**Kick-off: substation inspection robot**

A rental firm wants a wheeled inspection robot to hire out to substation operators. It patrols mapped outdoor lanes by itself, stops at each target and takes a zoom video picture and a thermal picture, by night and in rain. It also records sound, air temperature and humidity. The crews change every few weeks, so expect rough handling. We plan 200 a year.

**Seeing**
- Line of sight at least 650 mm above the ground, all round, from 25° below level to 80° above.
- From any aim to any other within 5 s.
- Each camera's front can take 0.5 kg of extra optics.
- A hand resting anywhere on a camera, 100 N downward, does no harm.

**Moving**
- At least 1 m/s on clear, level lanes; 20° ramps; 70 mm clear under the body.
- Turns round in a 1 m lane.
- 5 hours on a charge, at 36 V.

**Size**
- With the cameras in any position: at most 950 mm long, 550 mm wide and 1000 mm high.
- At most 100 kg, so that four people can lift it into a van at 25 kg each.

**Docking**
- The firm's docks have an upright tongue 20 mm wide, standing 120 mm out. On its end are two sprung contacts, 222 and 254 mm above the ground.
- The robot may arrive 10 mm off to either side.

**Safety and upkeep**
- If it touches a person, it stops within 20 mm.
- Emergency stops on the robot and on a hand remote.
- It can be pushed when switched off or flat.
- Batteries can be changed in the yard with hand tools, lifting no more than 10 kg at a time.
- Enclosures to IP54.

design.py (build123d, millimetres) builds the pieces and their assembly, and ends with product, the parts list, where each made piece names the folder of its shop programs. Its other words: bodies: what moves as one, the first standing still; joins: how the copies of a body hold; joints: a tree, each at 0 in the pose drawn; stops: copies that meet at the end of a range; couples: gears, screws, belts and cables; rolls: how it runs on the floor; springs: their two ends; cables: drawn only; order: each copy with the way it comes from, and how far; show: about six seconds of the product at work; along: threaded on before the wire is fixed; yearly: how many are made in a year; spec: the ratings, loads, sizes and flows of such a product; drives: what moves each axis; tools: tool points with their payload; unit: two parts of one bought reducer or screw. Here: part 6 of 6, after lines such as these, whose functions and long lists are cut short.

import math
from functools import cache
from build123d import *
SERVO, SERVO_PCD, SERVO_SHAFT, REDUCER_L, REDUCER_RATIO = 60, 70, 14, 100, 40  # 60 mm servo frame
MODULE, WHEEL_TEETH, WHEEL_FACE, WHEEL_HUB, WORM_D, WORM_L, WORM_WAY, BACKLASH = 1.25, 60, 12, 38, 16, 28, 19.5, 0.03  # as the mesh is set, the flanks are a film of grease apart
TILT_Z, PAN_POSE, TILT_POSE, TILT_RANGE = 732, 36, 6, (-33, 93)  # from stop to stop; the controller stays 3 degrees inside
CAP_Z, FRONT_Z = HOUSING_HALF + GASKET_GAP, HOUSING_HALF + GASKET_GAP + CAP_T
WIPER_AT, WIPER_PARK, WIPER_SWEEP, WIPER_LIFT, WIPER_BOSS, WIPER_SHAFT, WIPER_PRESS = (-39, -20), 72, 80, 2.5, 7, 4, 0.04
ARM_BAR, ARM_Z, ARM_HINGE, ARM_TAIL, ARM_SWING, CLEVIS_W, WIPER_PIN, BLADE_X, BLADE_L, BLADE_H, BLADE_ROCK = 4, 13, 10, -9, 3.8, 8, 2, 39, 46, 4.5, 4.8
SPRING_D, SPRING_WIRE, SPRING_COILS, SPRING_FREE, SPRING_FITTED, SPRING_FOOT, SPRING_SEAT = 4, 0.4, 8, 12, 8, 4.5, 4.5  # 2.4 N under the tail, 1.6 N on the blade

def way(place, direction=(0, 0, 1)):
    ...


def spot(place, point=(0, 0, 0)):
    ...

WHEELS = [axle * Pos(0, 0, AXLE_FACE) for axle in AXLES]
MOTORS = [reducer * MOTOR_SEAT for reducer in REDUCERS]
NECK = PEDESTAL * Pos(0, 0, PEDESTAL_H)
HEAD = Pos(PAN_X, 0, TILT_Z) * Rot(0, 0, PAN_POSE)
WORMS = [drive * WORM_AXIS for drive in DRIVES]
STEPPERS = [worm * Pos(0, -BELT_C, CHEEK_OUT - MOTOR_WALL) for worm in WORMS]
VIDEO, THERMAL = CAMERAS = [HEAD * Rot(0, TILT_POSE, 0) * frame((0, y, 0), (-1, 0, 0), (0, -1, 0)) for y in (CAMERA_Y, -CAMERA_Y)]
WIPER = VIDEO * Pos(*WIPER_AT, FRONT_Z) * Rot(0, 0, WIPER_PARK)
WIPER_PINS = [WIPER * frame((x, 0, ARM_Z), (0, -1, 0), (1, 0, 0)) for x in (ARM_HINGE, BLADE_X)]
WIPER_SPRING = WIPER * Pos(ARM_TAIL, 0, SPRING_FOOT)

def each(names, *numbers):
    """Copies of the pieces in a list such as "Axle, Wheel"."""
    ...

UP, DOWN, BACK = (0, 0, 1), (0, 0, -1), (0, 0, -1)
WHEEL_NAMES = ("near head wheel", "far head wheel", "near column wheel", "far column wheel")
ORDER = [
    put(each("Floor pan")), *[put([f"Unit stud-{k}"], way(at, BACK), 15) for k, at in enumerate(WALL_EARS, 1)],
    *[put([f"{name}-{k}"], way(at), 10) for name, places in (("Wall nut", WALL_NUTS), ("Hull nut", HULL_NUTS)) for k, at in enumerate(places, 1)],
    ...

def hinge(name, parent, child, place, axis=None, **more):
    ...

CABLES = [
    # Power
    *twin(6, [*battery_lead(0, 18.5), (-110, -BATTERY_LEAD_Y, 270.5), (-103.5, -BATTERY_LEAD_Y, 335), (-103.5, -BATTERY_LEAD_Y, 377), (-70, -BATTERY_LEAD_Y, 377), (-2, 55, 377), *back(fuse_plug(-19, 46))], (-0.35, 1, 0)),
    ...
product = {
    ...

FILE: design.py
    "joints": [
        *[hinge(name, "chassis", name, at, [0, 1, 0]) for name, at in zip(WHEEL_NAMES, WHEELS)],
        *[hinge(f"{name} rotor", "chassis", f"{name} rotor", at) for name, at in zip(WHEEL_NAMES, MOTORS)],
        # The worms hold pan and tilt without current. Each board finds its vane and counts steps from there; tilt looks downward first, as far as its stop, and then up.
        # Each preset is reached from the same side, so that the play which run-out leaves in the mesh doesn't count
        hinge("pan", "chassis", "head", NECK),
        hinge("tilt", "head", "cameras", HEAD, way(HEAD, (0, 1, 0)), range=[limit - TILT_POSE for limit in TILT_RANGE]),
        hinge("wiper", "cameras", "wiper", WIPER, way(WIPER, BACK), range=[0, WIPER_SWEEP]),
        hinge("wiper lift", "wiper", "wiper arm", WIPER_PINS[0], range=[0, ARM_SWING]),
        hinge("blade rock", "wiper arm", "wiper blade", WIPER_PINS[1], range=[-BLADE_ROCK - ARM_SWING, BLADE_ROCK - ARM_SWING], after={"wiper lift": ARM_SWING}),
        *[hinge(f"{axis} {part}", parent, f"{axis} {part}", places[k]) for k, (axis, parent) in enumerate((("pan", "chassis"), ("tilt", "head"))) for part, places in (("worm", WORMS), ("rotor", STEPPERS))],
    ],
    "stops": [
        *[{"joint": "tilt", "at": limit - TILT_POSE, "between": ["Tilt pin-1", f"Tilt stop-{k}"]} for k, limit in enumerate(TILT_RANGE, 1)],
        {"joint": "wiper lift", "at": 0, "between": each("Wiper blade, Video window")},
        {"joint": "wiper lift", "at": ARM_SWING, "between": each("Wiper arm, Wiper hub")},
    ],
    "springs": [{"copy": "Wiper spring-1", "from": ["wiper", spot(WIPER_SPRING)], "to": ["wiper arm", spot(WIPER_SPRING, (0, 0, SPRING_FITTED))]}],
    "couples": [
        *[{"follows": f"{name} rotor", "drive": name, "ratio": REDUCER_RATIO, "between": each("Reducer input, Reducer output", k), "unit": True} for k, name in enumerate(WHEEL_NAMES, 1)],
        *[{"follows": f"{axis} worm", "drive": axis, "ratio": ratio, "between": each("Worm, Worm wheel", k)} for k, axis, ratio in ((1, "pan", -WHEEL_TEETH), (2, "tilt", WHEEL_TEETH))],
        *[{"follows": f"{axis} rotor", "drive": f"{axis} worm", "between": each("Stepper pulley, Worm pulley", k), "belt": f"Belt-{k}"} for k, axis in enumerate(("pan", "tilt"), 1)],
    ],
    "drives": [
        # 1.27 N m x 40 x 0.92 would be 47 N m; the drivers hold each motor to 12 A, and to 18 A for seconds, which keeps the reducer within its ratings
        *[{"joint": name, "by": each("Servo stator, Servo rotor", k), "rated": 40, "peak": 60, "speed": 450, "brake": True} for k, name in enumerate(WHEEL_NAMES, 1)],
        {"joint": "pan", "by": each("Stepper caps, Stepper shaft", 1), "rated": 6, "peak": 8, "speed": 60},
        {"joint": "tilt", "by": each("Stepper caps, Stepper shaft", 2), "rated": 8, "peak": 8, "speed": 30},
        {"joint": "wiper", "by": each("Wiper motor, Wiper shaft"), "rated": 0.2, "peak": 0.4, "speed": 180},
    ],
    # It patrols head first, behind the five sonars, whose beams reach the floor; the scanner, which is level, only finds its place on the map.
    # Within 0.8 m of an echo, turning on the spot, and column first into the dock, it is held to 0.08 m/s. From that it stops in 8.4 mm of a safety edge's
    # 10 mm of overtravel, with 0.1 s for safety relay and brakes. Where the inertial unit reads over 10 degrees it is held to 0.15 m/s and 0.2 m/s2.
    "rolls": {"along": [-1, 0, 0], "wheels": [[name, f"Tyre-{k}"] for k, name in enumerate(WHEEL_NAMES, 1)]},
    "tools": [{"on": f"{kind} front-1", "at": spot(at, (0, 0, FRONT_Z)), "payload_kg": 0.5} for kind, at in (("Video", VIDEO), ("Thermal", THERMAL))],
    "cables": CABLES,
    "order": ORDER,
    "show": [
        {"move": {"roll": 300, "pan": -PAN_POSE}, "seconds": 1.5},
        {"move": {"pan": 70, "tilt": 60}, "seconds": 2},
        {"light": True, "move": {"wiper": WIPER_SWEEP}, "seconds": 0.5},
        {"move": {"wiper": 0}, "seconds": 0.5},
        {"move": {"pan": -110, "tilt": -25}, "seconds": 3},
        {"move": {"roll": 600, "pan": 0, "tilt": 0}, "seconds": 2},
    ],
    "spec": {
        "grams": 85000,
        "size": [852, 440, 850],
        "volts": 36,
        "run_hours": 5,
        "hot": {"Heater-1": 45, "Heater-2": 45},  # they only keep the windows clear of mist
        "loads": [{"on": "Handle-1", "newtons": 450, "way": [0, 0, 1]}, {"on": "Video housing-1", "newtons": 100, "way": [0, 0, -1]}],  # half the robot's weight; a hand on a camera
    },
}
